**Solar-powered toy crab: product brief**

**Who and why**
- Schools, science shops and gift shops want a palm-sized crab that shows children aged 8 and over that light can do work.
- The child puts it in the sun and it scuttles off. There is nothing to charge, replace or switch on.

**What it must do**
- Run on light alone and travel sideways, as crabs do, over a smooth table.
- Cover at least 20 mm/s in full sun.
- Start by itself in half of full sun from overhead.
- Stop within about a second of being shaded, and start again when lit, so that the link is plain.
- Run at full pace on 0.02 W, so that the power source stays small.
- Look like a crab: two claws, eight legs, two raised eyes, bright orange.

**Limits**
- Fits a retail tray of 120 mm across by 75 mm front to back, 30 mm high.
- No more than 15 g.

**Use and safety**
- Sunny windowsills and tables, up to 50 °C.
- Survives falls from a 0.75 m table.
- EN 71 and ASTM F963 for ages 8 and over. Nothing may come off in normal play.

**Volume and cost**
- 100,000 a year.
- Factory cost of USD 1.20, packed.

**Who makes it**
- We are a toy maker with a toolroom, plastics moulding and forming, metal presses, printing and painting, sewing and hand assembly. Regular suppliers cover castings, turned parts, springs, fasteners, batteries, motors, electronics, textiles and packaging.

# The design

**What 0.02 W can move**

At the 15 g limit the crab weighs 0.147 N. That is little, but so is 0.02 W, and the drive has to live on it. The crab must also stop when shaded, so I put nothing between light and motor that stores energy: no battery, no capacitor. That saves a switch and a battery door too.

The obvious drive is a motor geared to wheels or cranked legs. A small motor at this voltage turns at about 6,500 rpm. A 5 mm radius wheel at 20 mm/s turns at 38 rpm. That is a reduction of 170:1, so three or four gear stages, each with friction, parts and assembly time. At USD 1.20 I can't afford them, and the friction would eat the starting torque. I choose vibration: an off-centre weight on the motor shaft shakes the body, and slanted flexible feet turn the shaking into travel. One bought part moves, and the claws, legs and eyes become fixed mouldings.

The feet must unload once a turn, or they never slip forward. The weight is a half cylinder of 2.2 mm radius and 4 mm length on a 1.8 mm hub, with its centre of mass 0.79 mm off the shaft. In a tungsten alloy of 15 g/cm³ it weighs 0.5 g, and at 681 rad/s it pulls 0.0005 × 0.00079 × 681² = 0.18 N. That beats even the 15 g limit. Brass of the same size would weigh under 0.3 g and pull about 0.1 N, too little to lift the crab.

**Which way the shaft lies**

An upright shaft shakes only sideways and never lifts the feet. It doesn't fit either: 17 mm of motor and shaft, on a belly 9.5 mm up, with floors, cell well and cover, comes to about 34 mm against 30. A shaft across the body shakes fore and aft, square to the travel I want. So the shaft lies fore and aft, 15 mm above the table, and shakes up, down and sideways, in the plane in which the feet bend.

The claws pull the centre of mass forward, to an estimated 2.6 mm ahead of the body's middle. I point the weight forward so that its middle lies 3.8 mm ahead. Then both rows of feet feel the shaking roughly as they share the crab's own weight, and it should not circle. The rear row has the least to spare, about 0.060 N of pull against 0.054 N of weight.

**Light to torque**

One silicon junction gives 0.5 V. Two half-size cells in series would give the same power for one more cut and one more joint, and a shadow on one would stop both. I take a single 18.4 × 14 mm cell, 80 mA in full sun. A clear cover passes about 88 %, which leaves 70 mA.

The motor is a bought 6 × 12 mm coreless type of 6 ohm with precious-metal brushes, supplied with its weight. It gives 0.38 mN·m/A. Running takes 40 mA at 0.5 V, which is 0.02 W and 0.015 mN·m. Starting takes 25 mA, or 9.5 µN·m, of which 3.9 µN·m lifts the weight (0.0005 × 9.81 × 0.00079). Half of full sun gives 35 mA, or 13 µN·m, so it starts with 1.4 times what it needs.

A soft mount would swallow the shaking. The can is glued into two ribs under the back, against a stop at its rear, with a rib of the belly under it.

**Ten feet in two pieces**

Ten separate rubber pegs would mean ten placements. I mould five feet on one bar and use the same piece twice, in rows 16 mm apart. Each foot is 1.8 mm thick, and its tip lies 1.9 mm to the left of its root, so the crab goes right. The bar drops in from inside, feet through windows in the belly. An off-centre brim stops it from seating the wrong way round. Ribs under the back squeeze the bars by 0.15 mm, since play would waste the stroke.

Stiffness settles the material. A TPE of Shore A 80 has a modulus near 9 MPa. Over 9 mm of free length a foot buckles at about π² × 9 × 0.515 / (4 × 9²) = 0.14 N. A front foot carries 0.016 N at rest and sees about 0.04 N at the peak of the shaking. Heat and creep may take two thirds of that strength, which would leave very little at the peak, so I don't want it softer.

**An orange body without screws**

At 100,000 a year every shaped plastic piece earns a steel mould. Thermoformed skins would be cheap, but can't carry posts, pockets and motor ribs. The shells and claws are ABS, the legs and eyes a flexible polyurethane (TPU). All are coloured in the resin, so nothing is painted. The body is two shells with walls of about 1.2 mm, split at their widest line, 17.5 mm up. Everything inside opens toward that split, so both moulds open straight.

Screws would need thicker bosses, a driver and mass. I press round pins into six-sided holes whose flats are 0.1 mm closer than the pin's diameter. The flats crush and hold the joint while cement sets, and the corners take the cement.

Each claw is hollow, with walls of about 1 mm: solid, it would sink in the mould and weigh down the nose. That makes it two halves, joined on four pins. An upright key on the lower half presses into a pocket behind the belly's wall. Four legs form one comb, pressed onto two pins; its softer holes stretch and grip instead of crushing. The two eyes are one moulding, joined by a hidden bar. Closing the back traps claws, legs, eyes and feet, so none of these hangs on cement alone. The dome does, on four glued pegs.

The cell is 0.25 mm thick and brittle. It lies on black die-cut film in a well 1.4 mm deep, under a moulded dome. Acrylic would be slightly clearer, but I use polycarbonate for the falls.

**Wiring and assembly**

Cell, motor and both leads sit on the back, so no lead crosses the split. Two ribbons come down through the well's floor, and the 0.5 mm leads are soldered to them. A small fork takes the shaking off the joints.

Film, cell and dome go on from above. The back is turned over for eyes and motor, the leads are soldered, and the drive is tried under a lamp. The belly takes the foot combs, then legs, then claws, and the back is pressed on. It can't be opened again; at this price it is replaced, not repaired.

**Against the brief**

- Size: met, 105 × 64 × 26 mm in a tray of 120 × 75 × 30 mm.
- Mass: met, 13.8 g against 15 g.
- Power: met on the motor's nominal figures, 0.5 V × 40 mA = 0.02 W. None is spare, so the motors' scatter has to be measured.
- Light alone, no upkeep, looks: met, with no battery, and with two claws, eight legs and two raised eyes in orange.
- Start in half sun from overhead: met on paper, 35 mA against 25. With the sun at 45° it falls to about 25 mA, right on the limit.
- Speed: to be tested. I expect 0.3 mm a turn, so about 30 mm/s at 108 turns a second. The brief's 20 mm/s takes 0.19 mm, but the weight swings the free body by only 2 × 0.5 × 0.79 / 13.8 = 0.06 mm. If the slanted feet don't more than triple that, the weight must grow.
- Sideways travel: to be tested. Nothing steers it, so it will wander. If it circles, the motor has to move back.
- Stop and restart: nothing stores energy; the one second is to be tested.
- 50 °C: to be tested, above all creep in the feet, which must get thicker if they sag.
- Falls, EN 71 and ASTM F963: to be tested, the dome's glue included; if that fails, the pegs need a catch. The second leg on each side is 2.3 × 1.9 mm at its weakest, 25 mm from the tip. In ABS it would yield at about 1.7 N if the body is held, and the eye stalks at a little over 1 N. A child's fingers easily push harder, and a snapped stalk or leg leaves a spike. So legs and eyes are a tough polyurethane that bends and springs back. Such legs may swing in step with the motor and swallow the shaking, so the speed must be tested with them fitted, and that test settles their hardness.
- Volume: suits moulding and die cutting throughout.
- Cost: not costed; bought parts, mouldings and assembly have to be priced before release. The gearless drive, the single cell, the shared foot comb and the lack of screws and paint serve it.

One more doubt: the heavy claws let the crab tip onto its nose at about 22°, so a slanting fall can leave it there. This stays open until the front feet move forward or the buyer agrees to it.

design.py (build123d, millimetres) builds the pieces and their assembly, and ends with product, the parts list, where each made piece names the folder of its shop programs. Its other words: bodies: what moves as one, the first standing still; joins: how the copies of a body hold; joints: a tree, each at 0 in the pose drawn; rolls: how it runs on the floor; cables: drawn only; order: each copy with the way it comes from, and how far; show: about six seconds of the product at work; along: threaded on before the wire is fixed; limbs: a latch, tab or flap that bends as part of its piece; yearly: how many are made in a year; spec: the ratings, loads, sizes and flows of such a product; drives: what moves each axis.

FILE: design.py
"""Solar toy crab. It faces -x, its right side is +y. A cell under a clear dome feeds a motor with an off-centre
weight; the shaking drives it to its right on two rows of curved feet. Claws, legs and eyes are fixed mouldings."""
import functools
import itertools
import math

from build123d import *


WALL = 1.2
DRAFT = 1
PLAY = 0.1  # a side: the scatter of a moulding, filled with cement
PRESS = 0.05  # by which a key is larger than its pocket
CRUSH = 0.1  # by which a round pin is larger than the flats of its six-sided hole
LEAD_IN = 0.3
REVEAL, REVEAL_DEPTH = 0.15, 0.3  # the fine groove along each seam

# Body. An outline is its radius every 22.5 degrees, from the nose round to the tail.
SEAM_Z = 17.5
SEAM = (16.3, 16.9, 17.9, 18.3, 17.9, 17.2, 16.5, 15.8, 15.3)
RIM = (13.4, 13.7, 14.0, 13.8, 14.1, 15.0, 15.5, 14.9, 14.4)
WINDOW = (11.0, 11.6, 12.0, 11.3, 11.3, 12.0, 12.7, 12.2, 11.7)
SEAT_Z = 22.4  # the dome's seat over the middle of the body
SEAT_TILT = 8.5  # it falls toward the tail
SEAT_MARGIN = 0.3
BACK_FULLNESS = 3.2
WELL_DEPTH, WELL_GROW = 1.4, 0.2
BELLY_Z = 9.5
BELLY_FLAT = 0.7  # the flat of the belly, as a share of the seam's outline
BELLY_SHIFT = -0.6
BELLY_FULLNESS = 2.1

# Dome
FLANGE_T, FLANGE_W = 1.1, 1.3
DOME_RISE, DOME_WALL = 2.2, 1.1
PEG_D, PEG_L, PEG_CAP_D, PEG_CAP_H = 1.3, 1.5, 1.9, 0.3
PEG_BOSS_D = 3.4
PEGS = ((-12.3, 0), (13.3, 0), (2.4, 13.4), (2.4, -13.4))
PAD_L, PAD_W, PAD_H = 4, 0.8, 0.2
PADS = ((-7.2, 11.1, 26), (11.7, 9.0, -58))  # x, y and heading of the pads on the flange
LIP_X, LIP_L, LIP_W, LIP_T = -13.7, 1, 6.5, 0.8  # the straight lip at the flange's nose, where the melt enters

# Cell, in the plane of the well's floor
BACKING_T, BACKING_GAP = 0.3, 0.3
CELL_X, CELL_L, CELL_W, CELL_T = 0.5, 14, 18.4, 0.25
LINES, LINE_PITCH, LINE_W, PRINT_T = 8, 1.75, 0.15, 0.04
BUSBAR_Y, BUSBAR_W = -7.6, 1.0
RIBBON_W, RIBBON_T, RIBBON_LAP = 0.8, 0.1, 5.5
RIBBON_DROP = 6.2  # its tail stands well clear of the plastic, for the soldering iron
LEAD_HOLE_D = 1.4
PLUS_HOLE, MINUS_HOLE = ((CELL_X + end * (CELL_L + 1) / 2, BUSBAR_Y) for end in (-1, 1))  # one at each end of the busbar

# Claws, in the plane of their seam. A row is the outer edge (x, y), the inner edge (x, y) and the half thickness.
CLAW_Z, CLAW_TILT = 13.5, 15.5
CLAW_FULLNESS = 2.2
ARM_X, ARM_ROOT_Y = -1.6, 16.6
ARM = ((2.5, ARM_ROOT_Y, -5.7, ARM_ROOT_Y, 3.4), (2.4, 19, -5.7, 18.8, 3.4), (1.9, 22.4, -6.0, 21.6, 3.5),
       (1.1, 26.2, -6.8, 24.5, 3.6), (0.3, 29.6, -7.7, 27.3, 3.7))
CUFF = (-0.7, 30.1, -7.4, 28.1, 3.2)
HAND = ((-1.0, 27.2, -6.4, 25.0, 3.0), (-0.9, 30.1, -7.0, 26.3, 3.5), (-1.9, 33.1, -7.4, 27.0, 3.7),
        (-5.3, 35.2, -7.9, 27.3, 3.8), (-10.2, 35.1, -8.5, 26.7, 4.0), (-15.0, 33.5, -9.6, 24.9, 4.6),
        (-18.8, 31.0, -11.3, 22.1, 5.3), (-22.5, 27.9, -13.2, 19.1, 5.8), (-25.7, 24.5, -15.7, 16.1, 5.9),
        (-28.4, 20.8, -19.2, 13.7, 5.3), (-30.2, 16.8, -22.9, 12.1, 4.3), (-30.9, 13.2, -25.8, 10.6, 3.2),
        (-30.5, 10.5, -27.2, 9.3, 2.1), (-29.9, 9.2, -27.8, 8.8, 1.4), (-29.2, 8.5, -28.4, 8.4, 0.5))
# The scoop that leaves the large finger, at three heights: a point in line with the palm's end, then the finger's inner edge.
SCOOP = ((-0.5, (-18.6, 11.4), ((-23.9, 16.6), (-26.0, 14.2), (-27.2, 11.9), (-27.8, 9.8), (-27.9, 7.5))),
         (2.8, (-18.3, 11.7), ((-24.8, 17.7), (-27.1, 14.9), (-28.4, 12.2), (-28.9, 9.8), (-28.9, 7.5))),
         (6.0, (-18.0, 12.0), ((-27.3, 20.4), (-30.0, 16.7), (-31.4, 13.0), (-31.6, 9.8), (-31.3, 7.5))))
PALM_EDGE_R, PALM_EDGE_AT = 1, (-22, 15, 5)  # the rounded end of the palm
THUMB = ((-22.7, 17.6, -19.9, 15.3, 2.6), (-23.8, 15.2, -21.2, 12.9, 2.4), (-24.6, 12.8, -22.5, 10.6, 2.0),
         (-25.9, 10.6, -24.0, 9.0, 1.6), (-26.7, 9.3, -25.2, 8.2, 1.1), (-26.8, 8.5, -26.2, 8.1, 0.5))
# The hollow in the claw leaves a wall of about 1, which keeps the nose light
CLAW_ROOM = ((1.4, 17.8, -4.6, 17.8, 2.4), (0.9, 22.2, -5.0, 21.7, 2.5), (0.0, 26.2, -5.7, 25.0, 2.5),
             (-1.8, 30.1, -6.3, 27.1, 2.5), (-3.2, 32.9, -7.0, 28.0, 2.6), (-6.1, 34.3, -7.9, 28.4, 2.8),
             (-10.1, 34.1, -9.1, 27.6, 3.0), (-14.5, 32.6, -10.4, 25.6, 3.6), (-18.2, 30.2, -12.1, 22.8, 4.3),
             (-21.7, 27.2, -13.9, 19.8, 4.8), (-24.3, 24.6, -15.9, 17.4, 4.9), (-26.6, 21.6, -18.6, 15.2, 4.2))
CLAW_PINS = ((-1.9, 20.6, 2.3), (-7.6, 31.2, 2.6), (-19.8, 22.2, 4.6), (-27.6, 17.3, 2.2))  # x, y and the depth of the hole
GROOVE_END_Y = 10.5  # the seam's groove runs out before the finger's tip
PIN_D, PIN_L, PIN_STEM_D, PIN_BOSS_D = 1.4, 1.6, 1.6, 3.3
NECK_W, NECK_H, NECK_L, NECK_LEAN = 5.4, 1.9, 1.5, 22  # six-sided, so that the claw can't turn
KEY_W, KEY_T, KEY_Z, KEY_H, KEY_CHAMFER = 6.8, 1.2, 11.6, 4.4, 1.4  # an upright head, pressed into a pocket behind the shell's wall
TONGUE_T, TONGUE_L, TONGUE_PITCH = 1.0, 2.2, 2.6
SOCKET_W, SOCKET_Z, SOCKET_R = 8.4, 10.2, 3.2

# Legs: root, knuckle, knee and tip, each with its place, then the width and thickness that end and that begin there.
# They stand clear of the floor and carry nothing. They are flexible: in ABS a leg would yield from about 1.7 N at its tip, and snap.
LEG_FULLNESS = 2.4
LEG_TIP = (0.9, 0.9)  # blunt enough to fill
LEGS = ((((6.4, 15.6, 14.3), (3.0, 2.2)), ((6.1, 29.8, 10.7), (4.4, 2.9), (3.4, 2.3)),
         ((-2.3, 41.1, 6.8), (3.5, 2.4), (2.6, 1.9)), ((-14.0, 44.6, 4.1), LEG_TIP)),
        (((9.1, 14.2, 15.0), (3.2, 3.8)), ((10.8, 27.9, 11.2), (3.6, 2.7), (2.3, 1.9)),
         ((9.8, 42.8, 8.0), (2.9, 2.2), (1.8, 1.6)), ((7.9, 52.5, 5.4), LEG_TIP)),
        (((11.5, 12.1, 14.3), (2.5, 2.2)), ((14.9, 22.9, 10.5), (3.6, 2.7), (2.7, 2.1)),
         ((22.7, 34.1, 6.7), (3.0, 2.3), (2.3, 1.8)), ((31.0, 35.9, 5.9), LEG_TIP)),
        (((12.9, 9.3, 15.1), (3.4, 3.9)), ((17.9, 17.6, 11.5), (2.8, 2.4), (2.1, 1.9)),
         ((25.9, 26.4, 8.2), (2.7, 2.1), (2.1, 1.7)), ((33.8, 27.6, 7.2), LEG_TIP)))
SHOULDER = 0.5  # the step from one segment to the next starts this far before the joint and ends half as far after it
# The roots of the second and the last leg sweep up to the seam: how far out, the height over the leg's middle, the widths of foot and ridge
BLEND = ((-0.3, 2.1, 3.0, 2.7), (1.4, 2.0, 2.9, 2.1), (4.5, 1.2, 2.2, 1.0))
HUB = (-1, 1.5)  # centre of the arc on which the legs leave the body
WEB_FROM, WEB_TO = 25, 69
WEB = ((13.0, 14.9, 16.9), (14.4, 14.7, 17.3), (SEAM_Z - PLAY, 15.1, 16.4))  # height, inner and outer radius
TAB_T, TAB_R = 2.4, 11
GATE_PAD, GATE_PAD_W = (9.6, 5.8), 1.8  # where the melt enters the comb
POST_D, POST_L, POST_BOSS_D = 1.4, 2.4, 3.5
PEDESTAL_D, POST_R, POST_SPREAD = 2.1, 12.7, 14.5
LEG_PIN_D = 1.6  # each comb is pressed onto two pins; one of them runs on as a post
FRONT_POST, FRONT_POST_Z = (-11.6, 7.9), 17

# Eyes: the centre line from the middle of their bar to the tip, and the diameter there
EYE = ((-12.9, 0, 18.7, 2.1), (-13.3, 1.5, 18.7, 2.1), (-14.3, 2.6, 18.7, 2.1), (-15.7, 3.5, 18.7, 2.1),
       (-16.9, 4.8, 19.3, 1.5), (-17.2, 6.2, 20.6, 1.2), (-17.0, 7.5, 21.8, 1.2), (-16.8, 8.1, 22.6, 1.8),
       (-16.5, 8.8, 23.9, 2.3), (-16.3, 9.3, 24.9, 2.2), (-16.2, 9.6, 25.6, 1.6), (-16.2, 9.8, 26.0, 0.6))
ARCH_Y, ARCH_W, ARCH_H = 3.8, 4, 3.6  # each stalk stands on a plug that fills an arch in the nose
PLUG_BACK_X = -13.3
GUSSET, GUSSET_H = ((-15.7, 3.5, 18.7), (-16.9, 4.8, 19.3), (-17.1, 5.6, 20.0)), 1.6  # it blends the stalk into its plug

# Feet: two rows, all curved to the crab's left. A comb goes in from above, its feet through five windows in the belly.
ROWS, FEET, FOOT_PITCH, FOOT_D = (-9, 7), 5, 5.3, 1.8
FOOT = ((0.8, BELLY_Z + 0.5), (0.7, 4.6), (-1.1, FOOT_D / 2))  # y and z of root, middle and tip
BAR_W, BAR_H, BAR_NOSE = 2, 2.6, 1.8  # the bar fills its windows without play
BRIDGE_W = 1.2  # the belly between two windows
BRIM_W, BRIM_FROM, BRIM_TO = 4.4, -6.4, 4.2  # longer to the left: a comb turned round stands 2.3 proud on its keel
KEEL_SLANT = 3
MOUTH_Z, MOUTH_L = (13.6, 12.5), 2  # the front row's end windows stop at a square edge, higher toward the nose
SQUEEZE = 0.15  # by which the back's ribs press the bars down, since play would swallow the shaking
CLAMP_L, END_CLAMP_Y, END_CLAMP_L = 9, 11.3, 2

# Vibration motor, its shaft fore and aft. It hangs under the back, its weight forward, just ahead of the centre of mass.
MOTOR_D, MOTOR_L, MOTOR_X, MOTOR_Z = 6, 12, -1.1, 15
SHAFT_D, SHAFT_OUT, NOSE_D, NOSE_L = 0.8, 5, 2.2, 0.5
WEIGHT_R, WEIGHT_L, WEIGHT_HUB_D = 2.2, 4, 1.8
RIB_T = 1
SADDLE_X, SADDLE_Z, SADDLE_W, SADDLE_PLAY, SADDLE_FLARE = 1, 13.5, 8.6, 0.05, 3
REST_W, REST_Z = 5, 12.7  # the rib of the belly under the can
STOP_W, STOP_Z = 3, 16.8  # the lip behind the can that keeps the weight in its place
LEAD_D, LEAD_Y = 0.5, 1.2
FORK, FORK_T, FORK_SLOT, FORK_DEPTH = (3.8, -5.8, 16.8), 1.0, 1.2, 1.0  # the leads lie side by side in it
MOTOR_RPM = 6500

SLOPE = math.tan(math.radians(SEAT_TILT))
LEAN = math.tan(math.radians(DRAFT))
FLOOR_Z, BAR_TOP, KEEL_TOP = BELLY_Z + WALL, BELLY_Z + BAR_H, WEB[0][0]
BAR_L, WINDOW_L = FEET * FOOT_PITCH - BRIDGE_W, FOOT_PITCH - BRIDGE_W
KEY_Y = ARM_ROOT_Y - NECK_L - KEY_T / 2
TAB_TOP = WEB[0][0] + TAB_T
WEB_MID = (WEB_FROM + WEB_TO) / 2
LEG_PINS = [(HUB[0] + POST_R * math.cos(t), HUB[1] + POST_R * math.sin(t)) for t in map(math.radians, (WEB_MID - POST_SPREAD, WEB_MID + POST_SPREAD))]
POSTS = [(x, side * y, z) for (x, y), z in ((FRONT_POST, FRONT_POST_Z), (LEG_PINS[1], TAB_TOP)) for side in (1, -1)]
CLAW_PLACE = Location((0, 0, CLAW_Z), (0, CLAW_TILT, 0))
FLOOR_PLACE = Location((0, 0, SEAT_Z - WELL_DEPTH), (0, SEAT_TILT, 0))
CELL_PLACE = FLOOR_PLACE * Location((0, 0, BACKING_T))
MOTOR_PLACE = Location((MOTOR_X, 0, MOTOR_Z), (0, -90, 180))
PLUS_Z, MINUS_Z = -RIBBON_T / 2, CELL_T + PRINT_T + RIBBON_T / 2
SOCKET_Y = ARM_ROOT_Y - PLAY
ARM_CENTRE = (CLAW_PLACE * Location((ARM_X, 0, 0))).position


# ---------------------------------------------------------------- sections

def ring(radii, z, slope=0.0, grow=0.0, share=1.0, shift=0.0):
    """A section of the body: the outline grown by grow and scaled by share, at height z, falling toward the tail by slope."""
    points = []
    for k, r in enumerate((*radii[::-1], *radii[1:-1])):
        x, y = ((r + grow) * share * f(k * math.pi / 8) for f in (math.cos, math.sin))
        points.append(Vector(x + shift, y, z - slope * (x + shift)))
    return Face(Wire([Edge.make_spline(points, periodic=True, parameters=list(range(len(points) + 1)))]))


def oval(a, b, half, fullness):
    """An upright section of a limb, from edge a to edge b, with a narrow flat underneath."""
    power = lambda v: math.copysign(abs(round(v, 9)) ** (2 / fullness), v)
    turns = [k * math.pi / 8 for k in range(1, 16)]
    points = [(a + b) / 2 + (a - b) / 2 * power(math.sin(t)) - Vector(0, 0, half * power(math.cos(t))) for t in turns]
    return Face(Wire([Edge.make_spline(points, parameters=list(range(len(points)))), Edge.make_line(points[-1], points[0])]))


def evenly(rails, count):
    """Points at even steps along smooth rails through the given ones: a loft through uneven sections bulges."""
    rungs = list(zip(*rails))
    run = [0, *itertools.accumulate(sum((q - p).length for p, q in zip(a, b)) for a, b in zip(rungs, rungs[1:]))]
    curves = [Edge.make_spline(rail, parameters=run).geom_adaptor() for rail in rails]
    return [[Vector(curve.Value(run[-1] * k / (count - 1))) for curve in curves] for k in range(count)]


def stations(rows):
    """The outer and the inner edge of a claw's rows at even steps; z is the half thickness."""
    return evenly([[Vector(row[k], row[k + 1], row[4]) for row in rows] for k in (0, 2)], 3 * len(rows) - 4)


def ovals(rows):
    return [oval(Vector(a.X, a.Y), Vector(b.X, b.Y), a.Z, CLAW_FULLNESS) for a, b in stations(rows)]


def on_arc(r, angle, z, side=1):
    return Vector(HUB[0] + r * math.cos(math.radians(angle)), side * (HUB[1] + r * math.sin(math.radians(angle))), z)


def sector(z, inner, outer, first, last):
    """A flat band round the hub of the legs."""
    a, b = ([on_arc(r, t, z) for t in (first, (first + last) / 2, last)] for r in (inner, outer))
    return Face(Wire([Edge.make_three_point_arc(*a), Edge.make_line(a[2], b[2]),
                      Edge.make_three_point_arc(*b[::-1]), Edge.make_line(b[0], a[0])]))


def seat_z(x):
    return SEAT_Z - SLOPE * x


def press_hole(pin_d, depth):
    """The hole for a pressed pin, upward from its lead-in. The pin crushes the six flats; the corners take the cement and spare the boss."""
    r = (pin_d - CRUSH) / 2
    with BuildPart() as hole:
        with BuildSketch():
            RegularPolygon(r, 6, major_radius=False)
        extrude(amount=depth)
        Cone(r + LEAD_IN, r - LEAD_IN, 2 * LEAD_IN, align=(Align.CENTER, Align.CENTER, Align.MIN))
    return hole.part


def both_sides(shape):
    return [shape, shape.mirror(Plane.XZ)]


# ---------------------------------------------------------------- body

@functools.cache
def back(wall=0.0):
    """The back from the seam up to the dome's seat; with wall, the room under it."""
    sections = []
    for f in (0, 0.2, 0.4, 0.55, 0.7, 0.85, 1):
        rise = f * (1 - wall / (SEAT_Z - SEAM_Z))
        drawn_in = 0.08 * rise + 0.92 * rise ** BACK_FULLNESS
        radii = [s + (r + SEAT_MARGIN - s) * drawn_in - wall * (1 + rise ** 3 * (s - r) / 8) for s, r in zip(SEAM, RIM)]
        sections.append(ring(radii, SEAM_Z + f * (SEAT_Z - wall - SEAM_Z), SLOPE * f))
    with BuildPart() as skin:
        loft(sections)
    return skin.part


@functools.cache
def belly(wall=0.0):
    """The belly from the seam down to its flat; with wall, the room in it."""
    sections = []
    for f in (0, 0.2, 0.4, 0.6, 0.8, 1):
        fall = f * (1 - wall / (SEAM_Z - BELLY_Z))
        drawn_in = 0.05 * fall + 0.95 * fall ** BELLY_FULLNESS
        sections.append(ring(SEAM, SEAM_Z - fall * (SEAM_Z - BELLY_Z), grow=-wall * (1 + 1.2 * fall ** 2),
                             share=1 - (1 - BELLY_FLAT) * drawn_in, shift=BELLY_SHIFT * drawn_in))
    with BuildPart() as skin:
        loft(sections)
    return skin.part


@functools.cache
def well(wall=0.0):
    """The cell's well; with wall, its outside under the back."""
    with BuildPart() as tub:
        loft([ring(WINDOW, SEAT_Z - WELL_DEPTH - wall, SLOPE, WELL_GROW + 0.8 * wall), ring(WINDOW, SEAT_Z + 0.5, SLOPE, WELL_GROW + 0.1 + 0.8 * wall)])
    return tub.part


@functools.cache
def eye_arch(play, back_x):
    """The outline of the right eye's plug, grown by play and open toward the seam, from before the nose back to back_x."""
    with BuildPart() as arch:
        with BuildSketch(Plane.YZ.offset(back_x)):
            with Locations((ARCH_Y, SEAM_Z)):
                SlotOverall(2 * (ARCH_H - PLAY + play), ARCH_W - 2 * (PLAY - play), rotation=90)
        extrude(amount=-SEAM[0] - 3 - back_x)
    return arch.part


def eye_notch():
    return eye_arch(PLAY, PLUG_BACK_X + PLAY)


@functools.cache
def lead_holes():
    with BuildPart() as holes:
        with Locations(*[(FLOOR_PLACE * Location(p)).position for p in (PLUS_HOLE, MINUS_HOLE)]):
            Cylinder(LEAD_HOLE_D / 2, 2 * WALL + 1)
    return holes.part


@functools.cache
def motor_bed():
    """The room of the motor's can, and the flared way into it from below."""
    half = MOTOR_D / 2 + SADDLE_PLAY
    flare = MOTOR_D * math.tan(math.radians(SADDLE_FLARE))
    with BuildPart() as bed:
        with BuildSketch(Plane.YZ.offset(MOTOR_X)):
            with BuildLine():
                ThreePointArc((half, MOTOR_Z), (0, MOTOR_Z + half), (-half, MOTOR_Z))
                Polyline((-half, MOTOR_Z), (-half - flare, MOTOR_Z - MOTOR_D), (half + flare, MOTOR_Z - MOTOR_D), (half, MOTOR_Z))
            make_face()
        extrude(amount=MOTOR_L, dir=(1, 0, 0))
    return bed.part


def make_upper_shell():
    with BuildPart() as fittings:  # what hangs under the back
        for x, y, z in POSTS:  # the bosses stop short, so that the seam closes first
            with BuildSketch(Plane.XY.offset(z + PLAY)):
                with Locations((x, y)):
                    Circle(POST_BOSS_D / 2)
            extrude(amount=seat_z(x) - z, taper=-DRAFT)
        for x, y in PEGS:
            with BuildSketch(Plane.XY.offset(seat_z(x) - WELL_DEPTH - WALL + 0.3)):
                with Locations((x, y)):
                    Circle(PEG_BOSS_D / 2)
            extrude(amount=WELL_DEPTH + WALL, taper=-DRAFT)
        for x, y, z, length in ((SADDLE_X, 0, SADDLE_Z, SADDLE_W),  # the motor's saddles; the rear one stands on the rear foot bar
                                (ROWS[1], 0, BAR_TOP - SQUEEZE, SADDLE_W),
                                (MOTOR_X + MOTOR_L + RIB_T / 2, 0, STOP_Z, STOP_W),  # its stop
                                (ROWS[0], 0, BAR_TOP - SQUEEZE, CLAMP_L),  # three ribs stand on the front foot bar
                                *((ROWS[0], side * END_CLAMP_Y, KEEL_TOP - SQUEEZE, END_CLAMP_L) for side in (1, -1))):
            with BuildSketch(Plane.XY.offset(z)):
                with Locations((x, y)):
                    Rectangle(RIB_T, length)
            extrude(amount=seat_z(x) - z, taper=-DRAFT)
        add(motor_bed(), mode=Mode.SUBTRACT)
        with BuildSketch(Plane.XY.offset(ARM_CENTRE.Z + NECK_H - 0.7)):  # two tongues hold each claw's neck and key down
            with Locations((ARM_CENTRE.X + 0.5, 0)):
                with GridLocations(TONGUE_PITCH, 2 * SOCKET_Y - TONGUE_L - 0.4, 2, 2):
                    Rectangle(TONGUE_T, TONGUE_L)
        extrude(amount=SEAT_Z - ARM_CENTRE.Z, taper=-DRAFT)
        with Locations((ARM_CENTRE.X, 0, KEY_Z + PLAY)):
            Box(KEY_W, 2 * (KEY_Y + PLAY) + KEY_T, KEY_H, align=(Align.CENTER, Align.CENTER, Align.MIN), mode=Mode.SUBTRACT)
        with BuildSketch(Plane.XY.offset(FORK[2] - FORK_DEPTH)):  # the fork that relieves the leads' solder joints
            with Locations(FORK[:2]):
                Rectangle(FORK_T, FORK_SLOT + 2 * FORK_T)
        extrude(amount=seat_z(FORK[0]) - FORK[2], taper=-DRAFT)
        with BuildSketch(Plane.YZ.offset(FORK[0])):
            with Locations((FORK[1], FORK[2] + LEAD_D)):
                Trapezoid(FORK_SLOT + 0.1, 2 * FORK_DEPTH, 90 - DRAFT, align=(Align.CENTER, Align.MAX))
        extrude(amount=FORK_T, both=True, mode=Mode.SUBTRACT)
    with BuildPart() as shell:
        add(back())
        add(back(WALL) - well(WALL), mode=Mode.SUBTRACT)
        add(fittings.part - (above_seam() - back(WALL / 2)))
        add(well(), mode=Mode.SUBTRACT)
        # the groove of the seam
        extrude(ring(SEAM, SEAM_Z, grow=1) - ring(SEAM, SEAM_Z, grow=-REVEAL_DEPTH), amount=REVEAL, dir=(0, 0, 1), mode=Mode.SUBTRACT)
        add([*both_sides(eye_notch()), lead_holes(), *both_sides(neck(PLAY).moved(CLAW_PLACE))], mode=Mode.SUBTRACT)
        with Locations(*[(x, y, seat_z(x)) for x, y in PEGS]):  # holes for the dome's pegs
            Cylinder(PEG_D / 2 + PLAY, 2 * (PEG_L + 0.15), mode=Mode.SUBTRACT)
        with Locations(*[(x, y, z + PLAY) for x, y, z in POSTS]):  # the lower shell's posts are pressed into these holes
            add(press_hole(POST_D, POST_L + 0.3), mode=Mode.SUBTRACT)
    return shell.part


def above_seam():
    return Solid.make_box(60, 60, 20, Plane((-30, -30, SEAM_Z + 0.5)))


@functools.cache
def key(width=KEY_W, thick=KEY_T, top=KEY_Z + KEY_H):
    """The upright key of the right claw, where it stands in the body."""
    with BuildPart() as head:
        with BuildSketch(Plane.XZ.offset(-KEY_Y)) as outline:
            with Locations((ARM_CENTRE.X, KEY_Z)):
                Rectangle(width, top - KEY_Z, align=(Align.CENTER, Align.MIN))
            chamfer(outline.vertices().group_by(Axis.Y)[0], KEY_CHAMFER)
        extrude(amount=thick / 2, both=True)
    return head.part


@functools.cache
def claw_slot():
    """The slot for the neck in the right socket's wall, and the key's pocket behind it, both open to the seam."""
    top = SEAM_Z + 1
    corners = sorted(((CLAW_PLACE * Location(p)).position for p in neck_corners(PLAY) if p[2] <= 0), key=lambda p: p.X)
    with BuildPart() as slot:
        with BuildSketch(Plane.XY.offset(KEY_Z)):  # the pocket grips the key's flanks, and its faces at the floor
            with Locations((ARM_CENTRE.X, KEY_Y)):
                Rectangle(KEY_W, KEY_T - PRESS)
        extrude(amount=top - KEY_Z, taper=-0.6 * DRAFT)
        add(key(KEY_W - PRESS, 2 * KEY_T, top), mode=Mode.INTERSECT)
        with BuildSketch(Plane.XZ.offset(-SOCKET_Y - 0.3)):
            Polygon((corners[0].X - 0.1, top), *((p.X, p.Z) for p in corners), (corners[-1].X + 0.1, top), align=None)
        extrude(amount=SOCKET_Y + 0.3 - KEY_Y, dir=(0, -1, 0))
        with BuildSketch(Plane.XY.offset(KEY_Z + KEY_H - 2 * LEAD_IN)):
            with Locations((ARM_CENTRE.X, KEY_Y)):
                Rectangle(KEY_W - PRESS - PLAY, KEY_T - PRESS - PLAY)
        extrude(amount=2 * LEAD_IN + PLAY, taper=-25)
    return slot.part


@functools.cache
def leg_notch():
    with BuildPart() as notch:
        loft([sector(WEB[0][0], TAB_R - 0.3, 20, WEB_FROM - 0.4, WEB_TO + 0.4), sector(SEAM_Z + 1, TAB_R - 0.5, 20, WEB_FROM - 0.8, WEB_TO + 0.8)])
    return notch.part


@functools.cache
def sockets(wall=0.0):
    """The bulge across the belly that ends in the two claw sockets; with wall, the room in it."""
    with BuildPart() as bulge:
        with BuildSketch(Plane.XZ) as profile:
            with Locations((ARM_CENTRE.X, SOCKET_Z + wall)):
                Trapezoid(SOCKET_W - 1.7 * wall + 0.3, SEAM_Z - SOCKET_Z - wall, 90 - DRAFT, rotation=180, align=(Align.CENTER, Align.MAX))
            fillet(profile.vertices().group_by(Axis.Y)[0], SOCKET_R - wall)
        extrude(amount=SOCKET_Y + 0.5, both=True)
    return bulge.part


@functools.cache
def socket_face(wall=0.0):
    """What is cut away outside the right socket; with wall, what the room must leave standing there."""
    with BuildPart() as block:
        with BuildSketch(Plane.XY.offset(SEAM_Z + 1)):
            with Locations((ARM_CENTRE.X, SOCKET_Y - wall + (SEAM_Z - ARM_CENTRE.Z) * LEAN * bool(wall))):
                Rectangle(SOCKET_W + 0.4 + 1.7 * wall, 6, align=(Align.CENTER, Align.MIN))
        extrude(amount=-SEAM_Z / 2 - 1, taper=-DRAFT)
    return block.part


def keel(x, taper):
    """A rib across the belly that holds a foot bar."""
    with BuildPart() as rib:
        with BuildSketch(Plane.XY.offset(BELLY_Z)):
            with Locations((x, 0)):
                RectangleRounded(BRIM_W + PLAY, BAR_L + 2 * WALL, WALL)
        extrude(amount=KEEL_TOP - BELLY_Z, taper=taper)
    return rib.part


@functools.cache
def troughs():
    """The room of both foot bars and their brims above the belly's floor."""
    with BuildPart() as room:
        for x in ROWS:
            for y, width, length in ((0, BAR_W, BAR_L), ((BRIM_FROM + BRIM_TO) / 2, BRIM_W + 2 * PLAY, BRIM_TO - BRIM_FROM + 2 * PLAY)):
                with BuildSketch(Plane.XY.offset(FLOOR_Z)):
                    with Locations((x, y)):
                        Rectangle(width, length)
                extrude(amount=MOTOR_Z + 1 - FLOOR_Z, taper=-KEEL_SLANT)
    return room.part


@functools.cache
def mouth():
    """What is cut from the belly beyond the front row's right end window, where its wall would run out to a feather."""
    x, half = ROWS[0], BAR_W / 2
    with BuildPart() as relief:
        with BuildSketch(Plane.XZ.offset(-BAR_L / 2)):
            Polygon((x - half, BELLY_Z), (x + half, BELLY_Z), (x + half, MOUTH_Z[1]), (x - half, MOUTH_Z[0]), align=None)
        extrude(amount=MOUTH_L, dir=(0, 1, 0))
    return relief.part


def make_lower_shell():
    with BuildPart() as fittings:
        with BuildSketch(Plane.XY.offset(FRONT_POST_Z)):
            with Locations(*[post[:2] for post in POSTS[:2]]):
                Circle(PEDESTAL_D / 2)
        extrude(amount=BELLY_Z - FRONT_POST_Z, taper=-DRAFT)
        shelf = sector(KEEL_TOP, POST_R - PEDESTAL_D / 2, POST_R + PEDESTAL_D, WEB_FROM, WEB_TO)  # under each leg comb's tab
        extrude(both_sides(shelf), amount=KEEL_TOP - BELLY_Z, dir=(0, 0, -1))
        add([keel(x, DRAFT / 2) for x in ROWS])
        with BuildSketch(Plane.XY.offset(KEY_Z + KEY_H)):  # the walls of the keys' pockets
            with Locations((ARM_CENTRE.X, 0)):
                with GridLocations(0, 2 * (KEY_Y + WALL), 1, 2):
                    Rectangle(KEY_W + 2 * WALL - PLAY, KEY_T + 4 * WALL)
        extrude(amount=BELLY_Z - KEY_Z - KEY_H, taper=-DRAFT)
        with BuildSketch(Plane.XY.offset(REST_Z)):  # the rest under the motor
            with Locations((SADDLE_X, 0)):
                Rectangle(RIB_T, REST_W)
        extrude(amount=BELLY_Z - REST_Z, taper=-DRAFT)
        with Locations(MOTOR_PLACE * Location((0, 0, -MOTOR_L / 2))):
            Cylinder(MOTOR_D / 2 + SADDLE_PLAY, MOTOR_L, mode=Mode.SUBTRACT)
    with BuildPart() as room:
        add([belly(WALL), sockets(WALL)])
        add(both_sides(socket_face(WALL)), mode=Mode.SUBTRACT)
        add(fittings.part, mode=Mode.SUBTRACT)
    with BuildPart() as shell:
        add([belly(), sockets(), keel(ROWS[1], -DRAFT)])  # the rear keel stands out at its ends, and seats the legs
        add([room.part, *both_sides(socket_face())], mode=Mode.SUBTRACT)
        add([troughs(), *both_sides(mouth()), *both_sides(claw_slot()), *both_sides(leg_notch())], mode=Mode.SUBTRACT)
        with Locations(*[(x, 0, FLOOR_Z) for x in ROWS]):  # a window for each foot
            with GridLocations(0, FOOT_PITCH, 1, FEET):
                Box(BAR_W, WINDOW_L, 2 * WALL + 1, mode=Mode.SUBTRACT)
        with Locations(*[(x, side * y, KEEL_TOP) for x, y in LEG_PINS for side in (1, -1)]):
            Cylinder(LEG_PIN_D / 2, TAB_T, align=(Align.CENTER, Align.CENTER, Align.MIN))
        with Locations(*POSTS):
            Cylinder(POST_D / 2, POST_L, align=(Align.CENTER, Align.CENTER, Align.MIN))
        tips = [Vector(x, y, z + POST_L) for x, y, z in POSTS]
        chamfer([e for e in shell.edges().filter_by(GeomType.CIRCLE) if any((e.arc_center - tip).length < 1e-6 for tip in tips)], LEAD_IN)
    return shell.part


# ---------------------------------------------------------------- dome and cell

@functools.cache
def cap(wall=0.0):
    """The crown of the dome; with wall, the hollow under it."""
    base = SEAT_Z - 0.2 + (0 if wall else FLANGE_T)
    top = SEAT_Z + FLANGE_T + DOME_RISE - wall
    sections = [ring(RIM, top - (top - base) * s ** 3, SLOPE, -FLANGE_W + 0.2 - 0.6 * wall, s) for s in (k / 12 for k in range(12, 0, -1))]
    with BuildPart() as crown:
        loft([*sections, Vertex(0, 0, top)])
    return crown.part


def make_dome():
    with BuildPart() as dome:
        loft([ring(RIM, SEAT_Z, SLOPE), ring(RIM, SEAT_Z + FLANGE_T, SLOPE, -0.1)])
        add(cap())
        with Locations(Location((0, 0, SEAT_Z), (0, SEAT_TILT, 0)) * Location((LIP_X, 0, 0))):
            Box(LIP_L, LIP_W, LIP_T, align=(Align.MIN, Align.CENTER, Align.MIN))
        for x, y, heading in PADS:
            for side in (1, -1):
                with Locations(Location((x, side * y, seat_z(x) + FLANGE_T), (0, SEAT_TILT, side * heading))):
                    Box(PAD_L, PAD_W, 2 * PAD_H)
        for x, y in PEGS:
            with Locations((x, y, seat_z(x) + FLANGE_T + PEG_CAP_H - 0.5)):
                Cone(PEG_CAP_D / 2, PEG_CAP_D / 2 - 0.2, 1.4)
        add(cap(DOME_WALL), mode=Mode.SUBTRACT)
        for x, y in PEGS:
            with Locations((x, y, seat_z(x) - PEG_L)):
                Cone(PEG_D / 2 - 0.2, PEG_D / 2, 0.3, align=(Align.CENTER, Align.CENTER, Align.MIN))
            with Locations((x, y, seat_z(x) - PEG_L + 0.3)):
                Cylinder(PEG_D / 2, PEG_L + 0.6, align=(Align.CENTER, Align.CENTER, Align.MIN))
    return dome.part


def backing_outline():
    with BuildSketch() as outline:
        add(ring(WINDOW, 0, grow=WELL_GROW - BACKING_GAP))
        with Locations(MINUS_HOLE):
            Circle(LEAD_HOLE_D / 2, mode=Mode.SUBTRACT)
        with Locations((PLUS_HOLE[0] + RIBBON_LAP / 2, PLUS_HOLE[1])):  # the plus ribbon lies in this slot, so the cell lies flat
            SlotCenterToCenter(RIBBON_LAP, LEAD_HOLE_D, mode=Mode.SUBTRACT)
    return outline.sketch


def make_backing():
    with BuildPart() as backing:
        extrude(backing_outline(), amount=BACKING_T, dir=(0, 0, 1))
    return backing.part


def make_cell():
    with BuildPart() as cell:
        with Locations((CELL_X, 0, CELL_T / 2)):
            Box(CELL_L, CELL_W, CELL_T)
    return cell.part


def make_cell_grid():
    """The silver collector lines and the busbar that they feed."""
    with BuildPart() as grid:
        with BuildSketch(Plane.XY.offset(CELL_T)):
            with Locations((CELL_X, BUSBAR_Y)):
                Rectangle(CELL_L - 0.4, BUSBAR_W)
                with GridLocations(LINE_PITCH, 0, LINES, 1):
                    Rectangle(LINE_W, CELL_W / 2 - BUSBAR_Y - 0.3, align=(Align.CENTER, Align.MIN))
        extrude(amount=PRINT_T)
    return grid.part


def ribbon(hole, z):
    """A tinned ribbon that runs along the cell at height z, and turns down through its hole in the floor."""
    x, y = hole
    with BuildPart() as strip:
        with BuildSketch(Plane.XZ.offset(-y)):
            with BuildLine():
                FilletPolyline((x - math.copysign(RIBBON_LAP, x), z), (x, z), (x, z - RIBBON_DROP), radius=0.3)
            trace(line_width=RIBBON_T)
        extrude(amount=RIBBON_W / 2, both=True)
    return strip.part


def make_minus_ribbon():
    return ribbon(MINUS_HOLE, MINUS_Z)


def make_plus_ribbon():  # soldered to the cell's back
    return ribbon(PLUS_HOLE, PLUS_Z)


# ---------------------------------------------------------------- claws

def neck_corners(play=0.0):
    half, high = NECK_W / 2 + play / math.cos(math.radians(NECK_LEAN)), NECK_H + play
    top = half - high * math.tan(math.radians(NECK_LEAN))
    return [(ARM_X + u, 0, w) for u, w in ((half, 0), (top, high), (-top, high), (-half, 0), (-top, -high), (top, -high))]


@functools.cache
def neck(play=0.0):
    """The six-sided root of the right claw, which lies in the shell's wall."""
    with BuildPart() as root:
        with BuildSketch(Plane.XZ.offset(-ARM_ROOT_Y - 0.5)):
            Polygon(*[(u, w) for u, _, w in neck_corners(play)], align=None)
        extrude(amount=NECK_L + 0.5 + 2 * play, dir=(0, -1, 0))
    return root.part


@functools.cache
def claw_skin():
    """The outside of the right claw, above its seam."""
    scoop = []
    for z, palm, finger in SCOOP:
        start, edge = Vector(*palm, z), [Vector(x, y, z) for x, y in finger]
        corner = Vector(palm[0], finger[-1][1], z)
        scoop.append(Face(Wire([Edge.make_line(start, edge[0]), Edge.make_spline(edge, parameters=list(range(len(edge)))),
                                Edge.make_line(edge[-1], corner), Edge.make_line(corner, start)])))
    with BuildPart() as claw:
        loft(ovals(HAND))
        split(bisect_by=Plane.XY.offset(SCOOP[0][0] / 2))
        loft(scoop, mode=Mode.SUBTRACT)
        fillet(claw.edges().sort_by_distance(PALM_EDGE_AT)[0], PALM_EDGE_R)
        loft(ovals(THUMB))
        loft(ovals(ARM))
        loft(ovals((ARM[-1], CUFF)))
        add(neck())
        split(bisect_by=Plane.XY)
    return claw.part


def claw_land(rows, inset):
    """The land on which the claw's halves meet: the outline of rows, drawn in from both edges."""
    outer, inner = [], []
    for a, b in stations(rows):
        a, b = Vector(a.X, a.Y), Vector(b.X, b.Y)
        outer.append(a + (b - a).normalized() * inset)
        inner.append(b + (a - b).normalized() * inset)
    return Face(Wire([Edge.make_spline(outer), Edge.make_line(outer[-1], inner[-1]), Edge.make_spline(inner[::-1]), Edge.make_line(inner[0], outer[0])]))


@functools.cache
def claw_half(upper):
    """A hollow half of the right claw, seam down: the upper one has the pins, the lower one their holes."""
    with BuildPart() as room:
        loft(ovals(CLAW_ROOM))
        with BuildSketch(Plane.XY.offset(-1)):
            with Locations(*[pin[:2] for pin in CLAW_PINS]):
                Circle((PIN_STEM_D if upper else PIN_BOSS_D) / 2)
        extrude(amount=7, taper=-DRAFT, mode=Mode.SUBTRACT)
    with BuildPart() as half:
        add(claw_skin())
        if upper:
            with BuildPart(mode=Mode.SUBTRACT):  # the groove of the seam; the land runs on to the tips of finger and thumb
                with Locations((0, GROOVE_END_Y, 0)):
                    Box(100, 50, 2 * REVEAL, align=(Align.CENTER, Align.MIN, Align.CENTER))
                for rows, inset in (((*ARM, CUFF), REVEAL_DEPTH), (HAND, REVEAL_DEPTH), (THUMB, -REVEAL_DEPTH)):
                    extrude(claw_land(rows, inset), amount=1, both=True, mode=Mode.SUBTRACT)
                add(neck(), mode=Mode.SUBTRACT)
        add(room.part, mode=Mode.SUBTRACT)
        for x, y, depth in CLAW_PINS:
            with Locations((x, y)):
                if upper:
                    Cylinder(PIN_D / 2, 2 * PIN_L)
                else:
                    add(press_hole(PIN_D, depth), mode=Mode.SUBTRACT)
        if upper:
            chamfer(half.edges().group_by(Axis.Z)[0], LEAD_IN)
    return half.part


def mirrored(shape, plane):
    with BuildPart() as other:
        add(shape)
        mirror(about=plane, mode=Mode.REPLACE)
    return other.part


def make_right_claw_top():
    return claw_half(True)


def make_right_claw_bottom():
    with BuildPart() as half:
        add(mirrored(claw_half(False), Plane.XY))
        add(key().moved(CLAW_PLACE.inverse()))
    return half.part


def make_left_claw_top():
    return mirrored(claw_half(True), Plane.XZ)


def make_left_claw_bottom():
    return mirrored(make_right_claw_bottom(), Plane.XZ)


# ---------------------------------------------------------------- legs, eyes and feet

def leg_rows(leg):
    """Both edges and the half thickness of a leg at each turn of its outline. Its joints are mitred."""
    places = [Vector(*joint[0]) for joint in leg]
    ways = [(b - a).normalized() for a, b in zip(places, places[1:])]
    across = [Vector(w.Y, -w.X).normalized() for w in ways]
    rows = []
    for k, (place, (_, *sizes)) in enumerate(zip(places, leg)):
        before, after = max(k - 1, 0), min(k, len(ways) - 1)
        mitre = (across[before] + across[after]) / (1 + across[before].dot(across[after]))
        (width, thick), (next_width, next_thick) = sizes[0], sizes[-1]
        if k == 0:
            steps = [(place, width, thick)]
        elif k == len(ways):
            steps = [(place - ways[-1] * SHOULDER, width, thick), (place, 0.6 * width, 0.6 * thick)]
        else:
            steps = [(place - ways[before] * SHOULDER, width, thick),
                     (place, (3 * width + next_width) / 4, (3 * thick + next_thick) / 4),
                     (place + ways[after] * SHOULDER / 2, next_width, next_thick)]
        rows += [(p + mitre * (w / 2), p - mitre * (w / 2), t / 2) for p, w, t in steps]
    return rows


def blend_sections(leg):
    root, knuckle = (Vector(*joint[0]) for joint in leg[:2])
    way = Vector(knuckle.X - root.X, knuckle.Y - root.Y)
    across, step = Vector(way.Y, -way.X).normalized(), (knuckle - root) / way.length
    return [Face(Wire.make_polygon([root + step * out + across * u + Vector(0, 0, w) for u, w in ((foot / 2, 0), (ridge / 2, high), (-ridge / 2, high), (-foot / 2, 0))]))
            for out, high, foot, ridge in BLEND]


@functools.cache
def make_right_legs():
    with BuildPart() as comb:
        loft([sector(z, inner, outer, WEB_FROM + 0.1 * abs(z - WEB[1][0]), WEB_TO - 0.1 * abs(z - WEB[1][0])) for z, inner, outer in WEB], ruled=True)
        extrude(sector(WEB[0][0], TAB_R, WEB[0][1] + 0.5, WEB_FROM + 0.5, WEB_TO - 0.5), amount=TAB_T, dir=(0, 0, 1))
        with Locations((*GATE_PAD, WEB[0][0])):
            Box(GATE_PAD_W, 2, TAB_T, align=(Align.CENTER, Align.MIN, Align.MIN))
        for leg in LEGS:
            loft([oval(*row, LEG_FULLNESS) for row in leg_rows(leg)], ruled=True)
        for leg in LEGS[1::2]:
            loft(blend_sections(leg))
        with Locations(*[(x, y, KEEL_TOP) for x, y in LEG_PINS]):
            add(press_hole(LEG_PIN_D, TAB_T), mode=Mode.SUBTRACT)
    return comb.part


def make_left_legs():
    return mirrored(make_right_legs(), Plane.XZ)


def make_eyes():
    """Both stalks in one moulding."""
    rows = [*((x, -y, z, d) for x, y, z, d in EYE[:0:-1]), *EYE]
    line = evenly([[Vector(x, y, z) for x, y, z, _ in rows], [Vector(x + d, y, z) for x, y, z, d in rows]], 71)
    turns = [0.25 + k * (math.tau - 0.5) / 12 for k in range(13)]
    sections, under = [], Vector(0, -1, 0)
    for k, (place, offset) in enumerate(line):
        way = (line[min(k + 1, len(line) - 1)][0] - line[max(k - 1, 0)][0]).normalized()
        under = (under - way * under.dot(way)).normalized()
        rim = [place + (under * math.cos(t) + way.cross(under) * math.sin(t)) * ((offset - place).length / 2) for t in turns]
        sections.append(Face(Wire([Edge.make_spline(rim, parameters=turns), Edge.make_line(rim[-1], rim[0])])))
    with BuildPart() as plug:
        for x, y, z in GUSSET:
            with BuildSketch(Plane.XZ.offset(-y)):
                with Locations((x, z)):
                    Rectangle(PLUG_BACK_X - x, GUSSET_H, align=(Align.MIN, Align.CENTER))
        loft(ruled=True)
        add(back())
        add(eye_arch(0, PLUG_BACK_X), mode=Mode.INTERSECT)
    with BuildPart() as eyes:
        loft(sections)
        add(both_sides(plug.part))
    return eyes.part


def make_foot_comb():
    with BuildPart() as foot:
        with BuildLine(Plane.YZ) as path:
            ThreePointArc(*FOOT)
        with BuildSketch(Plane(path.line @ 0, x_dir=(0, 1, 0), z_dir=path.line % 0)):
            Circle(FOOT_D / 2)
        sweep()
        with Locations((0, *FOOT[-1])):
            Sphere(FOOT_D / 2)
    with BuildPart() as comb:
        with BuildSketch(Plane.YZ) as bar:
            with Locations((0, BELLY_Z)):
                Rectangle(BAR_L, KEEL_TOP - BELLY_Z, align=(Align.CENTER, Align.MIN))
                chamfer(bar.vertices().group_by(Axis.Y)[0].sort_by(Axis.X)[0], BAR_NOSE)
                with GridLocations(FOOT_PITCH, 0, FEET - 1, 1):  # notches for the belly's bridges
                    Rectangle(BRIDGE_W, 2 * WALL, mode=Mode.SUBTRACT)
            with Locations((0, BAR_TOP)):  # the ends stand higher, under the legs' tabs
                Rectangle(BAR_L - 2 * WINDOW_L, BAR_H, align=(Align.CENTER, Align.MIN), mode=Mode.SUBTRACT)
        extrude(amount=BAR_W / 2, both=True)
        with Locations((0, BRIM_FROM, FLOOR_Z)):  # the brim is over twice as wide as the windows
            Box(BRIM_W, BRIM_TO - BRIM_FROM, BAR_TOP - FLOOR_Z, align=(Align.CENTER, Align.MIN, Align.MIN))
        with GridLocations(0, FOOT_PITCH, 1, FEET):
            add(foot.part)
    return comb.part


# ---------------------------------------------------------------- motor

def make_motor_can():
    with BuildPart() as can:
        Cylinder(MOTOR_D / 2, MOTOR_L, align=(Align.CENTER, Align.CENTER, Align.MAX))
        fillet(can.edges().group_by(Axis.Z)[-1], 0.4)
        Cylinder(NOSE_D / 2, 2 * NOSE_L)  # the front bush
        with Locations((0, 0, -MOTOR_L)):
            Cylinder(MOTOR_D / 2 - 0.5, 0.8, mode=Mode.SUBTRACT)  # the brush cap lies inside the rolled rim
        with Locations((0, 0, NOSE_L)):
            Hole(SHAFT_D / 2 + 0.03, MOTOR_L - 1.5)
    return can.part


def make_motor_shaft():
    with BuildPart() as shaft:
        with Locations((0, 0, SHAFT_OUT)):
            Cylinder(SHAFT_D / 2, SHAFT_OUT + MOTOR_L - 2.1, align=(Align.CENTER, Align.CENTER, Align.MAX))
        chamfer(shaft.edges().group_by(Axis.Z)[-1], 0.1)
    return shaft.part


def make_motor_weight():
    with BuildPart() as weight:
        with BuildSketch(Plane.XY.offset(NOSE_L + 0.2)):
            Circle(WEIGHT_R)
            Rectangle(WEIGHT_R, 2 * WEIGHT_R, align=(Align.MIN, Align.CENTER), mode=Mode.INTERSECT)
            Circle(WEIGHT_HUB_D / 2)
            Circle(SHAFT_D / 2, mode=Mode.SUBTRACT)
        extrude(amount=WEIGHT_L)
    return weight.part

UP, DOWN, CLAW_UP, CELL_UP = [0, 0, 1], [0, 0, -1], list(Plane(CLAW_PLACE).z_dir), list(Plane(CELL_PLACE).z_dir)
BRUSH_X = MOTOR_X + MOTOR_L - 0.4
PLUS_TAIL, MINUS_TAIL = ((CELL_PLACE * Location((*hole, z - RIBBON_DROP + LEAD_D / 2))).position for hole, z in ((PLUS_HOLE, PLUS_Z), (MINUS_HOLE, MINUS_Z)))
# Cell, motor and leads all sit on the back: they are soldered, glued into their fork and tried while it lies open, and no lead crosses the seam
RED_LEAD = [([BRUSH_X, LEAD_Y, MOTOR_Z + 0.6], [1, 0, 0]), ([13, -1.3, 16], [0, -1, 0.15]), ([9.2, -5.1, 16.8], [-1, 0, 0]),
            ([FORK[0], FORK[1] + 0.3, FORK[2]], [-1, 0, 0]), (list(PLUS_TAIL), [-1, -0.3, 0])]
BLUE_LEAD = [([BRUSH_X, -LEAD_Y, MOTOR_Z - 0.6], [1, 0, 0]), ([12.4, -3.1, 15], [0, -1, 0.4]), ([9.6, -5.3, 15.8], [-1, 0, 0.1]),
             ([FORK[0], FORK[1] - 0.3, FORK[2]], [-1, 0, 0]), ([1, -8.1, 16.4], [0, -1, -0.2]), ([3, -10, 15.9], [1, 0, -0.15]),
             (list(MINUS_TAIL), [1, 0.4, -0.2])]
# The weight pulls with 0.18 N, against the crab's 0.14 N, and is shared by the rows as the crab's own weight is, so both run alike.
# Once a turn each foot sticks as it is loaded, pushes the body away from its tip, and slips as it springs back.
# A foot bends all along its length, not at its root alone
FOOT_FLEX, STRIDE, SHOWN_TURNS = 6, 5, 8
FLEXURES = [{"name": f"{row} foot {k + 1}", "of": f"Foot comb-{copy}", "at": [x, y + FOOT[0][0], BELLY_Z], "axis": [-1, 0, 0], "range": [0, FOOT_FLEX],
             "box": [[-FOOT_D, y - 2.5, -1], [FOOT_D, y + 2.5, BELLY_Z - 0.1]]}
            for row, copy, x in zip(("front", "rear"), (1, 2), ROWS) for k in range(FEET) for y in [(k - (FEET - 1) / 2) * FOOT_PITCH]]
ORANGE = "#ff5a26 plastic"
MOTOR = f"coreless vibration motor 6 x 12 with weight, precious-metal brushes, shaft 0.8, 6 ohm, 0.5 V 40 mA, starts at 0.15 V 25 mA, {MOTOR_RPM} rpm"
CELL = "tabbed silicon solar cell 18.4 x 14, 0.5 V 80 mA 0.04 W"

product = {
    "name": "Solar toy crab",
    "yearly": 100000,
    "pieces": {
        "Upper shell": {"folder": "upper_shell", "material": "ABS", "finish": ORANGE},
        "Lower shell": {"folder": "lower_shell", "material": "ABS", "finish": ORANGE},
        "Dome": {"folder": "dome", "material": "PC", "finish": "clear"},
        "Right claw top": {"folder": "right_claw_top", "material": "ABS", "finish": ORANGE},
        "Right claw bottom": {"folder": "right_claw_bottom", "material": "ABS", "finish": ORANGE},
        "Left claw top": {"folder": "left_claw_top", "material": "ABS", "finish": ORANGE},
        "Left claw bottom": {"folder": "left_claw_bottom", "material": "ABS", "finish": ORANGE},
        "Right legs": {"folder": "right_legs", "material": "TPU", "finish": ORANGE},
        "Left legs": {"folder": "left_legs", "material": "TPU", "finish": ORANGE},
        "Eyes": {"folder": "eyes", "material": "TPU", "finish": ORANGE},
        "Foot comb": {"folder": "foot_comb", "material": "TPE", "finish": "black rubber"},  # Shore A 80 (9 MPa): a front foot buckles at nine times its load, at three when warm and crept
        "Backing": {"folder": "backing", "material": "PET", "finish": "#141416 plastic"},
        "Solar cell": {"bought": CELL, "material": "silicon", "finish": "#15171f plastic", "grams": 0.15},
        "Cell grid": {"bought": CELL, "material": "silver", "finish": "tinned", "grams": 0.01},  # no piece, but a print fired onto the cell
        "Minus ribbon": {"bought": CELL, "material": "tinned copper", "finish": "tinned", "grams": 0.006},
        "Plus ribbon": {"bought": CELL, "material": "tinned copper", "finish": "tinned", "grams": 0.006},
        "Motor can": {"bought": MOTOR, "material": "steel, nickel plated", "finish": "nickel", "grams": 1.3},
        "Motor shaft": {"bought": MOTOR, "material": "stainless steel", "finish": "steel", "grams": 0.06},
        "Motor weight": {"bought": MOTOR, "material": "tungsten alloy", "finish": "steel", "grams": 0.5},
    },
    "bodies": {"crab": ["Lower shell-1"], "rotor": ["Motor shaft-1", "Motor weight-1"]},
    # Pins and keys hold each seam and limb in place while its cement sets. The back then traps the limbs and the foot combs.
    "joins": [  # glue: cement between the mouldings, the film's own adhesive under the backing, a soft bond under the cell
        *[["Upper shell-1", "Lower shell-1", how] for how in ("press", "glue")],
        *[[f"{side} claw top-1", f"{side} claw bottom-1", how] for side in ("Right", "Left") for how in ("press", "glue")],
        *[[f"{side} {limb}-1", "Lower shell-1", how] for side in ("Right", "Left") for limb in ("claw bottom", "legs") for how in ("press", "glue")],
        *[[copy, "Upper shell-1", "glue"] for copy in ("Dome-1", "Eyes-1", "Backing-1", "Motor can-1")],
        ["Solar cell-1", "Backing-1", "glue"], ["Minus ribbon-1", "Cell grid-1", "solder"], ["Plus ribbon-1", "Solar cell-1", "solder"],
    ],
    "joints": [{"name": "motor", "type": "hinge", "on": "crab", "moves": "rotor", "at": [MOTOR_X, 0, MOTOR_Z], "axis": [1, 0, 0]}],
    "drives": [{"joint": "motor", "by": ["Motor can-1", "Motor shaft-1"], "rated": 0.000015, "peak": 0.000026, "speed": MOTOR_RPM * 6}],  # 0.38 mN m/A at 40 and 70 mA
    # One rail: the cell, 0.5 V, straight to the motor. The dome passes 88 %, which leaves 70 of its 80 mA square to full sun and 50 mA at 45 degrees.
    # The motor starts on 25 mA (9.5 uN m, of which 3.9 lift the weight), so from a third of full sun, and reaches its speed on 40 mA.
    # The red lead runs from the ribbon on the cell's back to one brush, the blue lead from the ribbon on the busbar to the other. Shade is the only switch.
    "cables": [
        {"d": LEAD_D, "finish": "red plastic", "through": [["crab", *point] for point in RED_LEAD]},
        {"d": LEAD_D, "finish": "blue plastic", "through": [["crab", *point] for point in BLUE_LEAD]},
    ],
    "order": [
        *[{"group": f"{side} claw", "steps": [{"put": [f"{side} claw bottom-1"]}, {"put": [f"{side} claw top-1"], "from": CLAW_UP, "travel": 10}]}
          for side in ("Right", "Left")],
        {"group": "cell", "steps": [{"put": ["Solar cell-1", "Cell grid-1", "Minus ribbon-1", "Plus ribbon-1"]}]},
        {"group": "back", "steps": [
            {"put": ["Upper shell-1"]},
            {"put": ["Backing-1"], "from": UP, "travel": 10},
            {"put": ["@cell"], "from": CELL_UP, "travel": 12},
            {"put": ["Dome-1"], "from": UP, "travel": 10},
            {"put": ["Eyes-1"], "from": DOWN, "travel": 15},
            {"put": ["Motor can-1", "Motor shaft-1", "Motor weight-1"], "from": DOWN, "travel": 15},
        ]},
        {"put": ["Lower shell-1"]},
        {"put": ["Foot comb-1", "Foot comb-2"], "from": UP, "travel": 22},
        {"put": ["Right legs-1", "Left legs-1"], "from": UP, "travel": 20},
        {"put": ["@Right claw"], "from": UP, "travel": 20},
        {"put": ["@Left claw"], "from": UP, "travel": 20},
        {"put": ["@back"], "from": UP, "travel": 20},
    ],
    "limbs": FLEXURES,
    "rolls": {"along": [0, 1, 0], "wheels": []},  # it doesn't roll: it skids on its feet, to its right and unsteered
    "show": [{"move": {"motor": 180 * k, "roll": STRIDE * ((k + 1) // 2), **{foot["name"]: FOOT_FLEX * (k % 2) for foot in FLEXURES}},
              "seconds": 3 / SHOWN_TURNS, "steady": True} for k in range(1, 2 * SHOWN_TURNS + 1)],
    "spec": {"size": [64, 105, 26], "grams": 13.8, "volts": 0.5, "watts": 0.02},
}

if __name__ == "__main__":
    foot_comb = make_foot_comb()
    assembly = Compound(children=[
        Location() * make_lower_shell(),  # Lower shell-1
        Location() * make_upper_shell(),  # Upper shell-1
        Location() * make_dome(),  # Dome-1
        CLAW_PLACE * make_right_claw_top(),  # Right claw top-1
        CLAW_PLACE * make_right_claw_bottom(),  # Right claw bottom-1
        CLAW_PLACE * make_left_claw_top(),  # Left claw top-1
        CLAW_PLACE * make_left_claw_bottom(),  # Left claw bottom-1
        Location() * make_right_legs(),  # Right legs-1
        Location() * make_left_legs(),  # Left legs-1
        Location() * make_eyes(),  # Eyes-1
        *[Location((x, 0, 0)) * foot_comb for x in ROWS],  # Foot comb
        FLOOR_PLACE * make_backing(),  # Backing-1
        CELL_PLACE * make_cell(),  # Solar cell-1
        CELL_PLACE * make_cell_grid(),  # Cell grid-1
        CELL_PLACE * make_minus_ribbon(),  # Minus ribbon-1
        CELL_PLACE * make_plus_ribbon(),  # Plus ribbon-1
        MOTOR_PLACE * make_motor_can(),  # Motor can-1
        MOTOR_PLACE * make_motor_shaft(),  # Motor shaft-1
        MOTOR_PLACE * make_motor_weight(),  # Motor weight-1
    ])
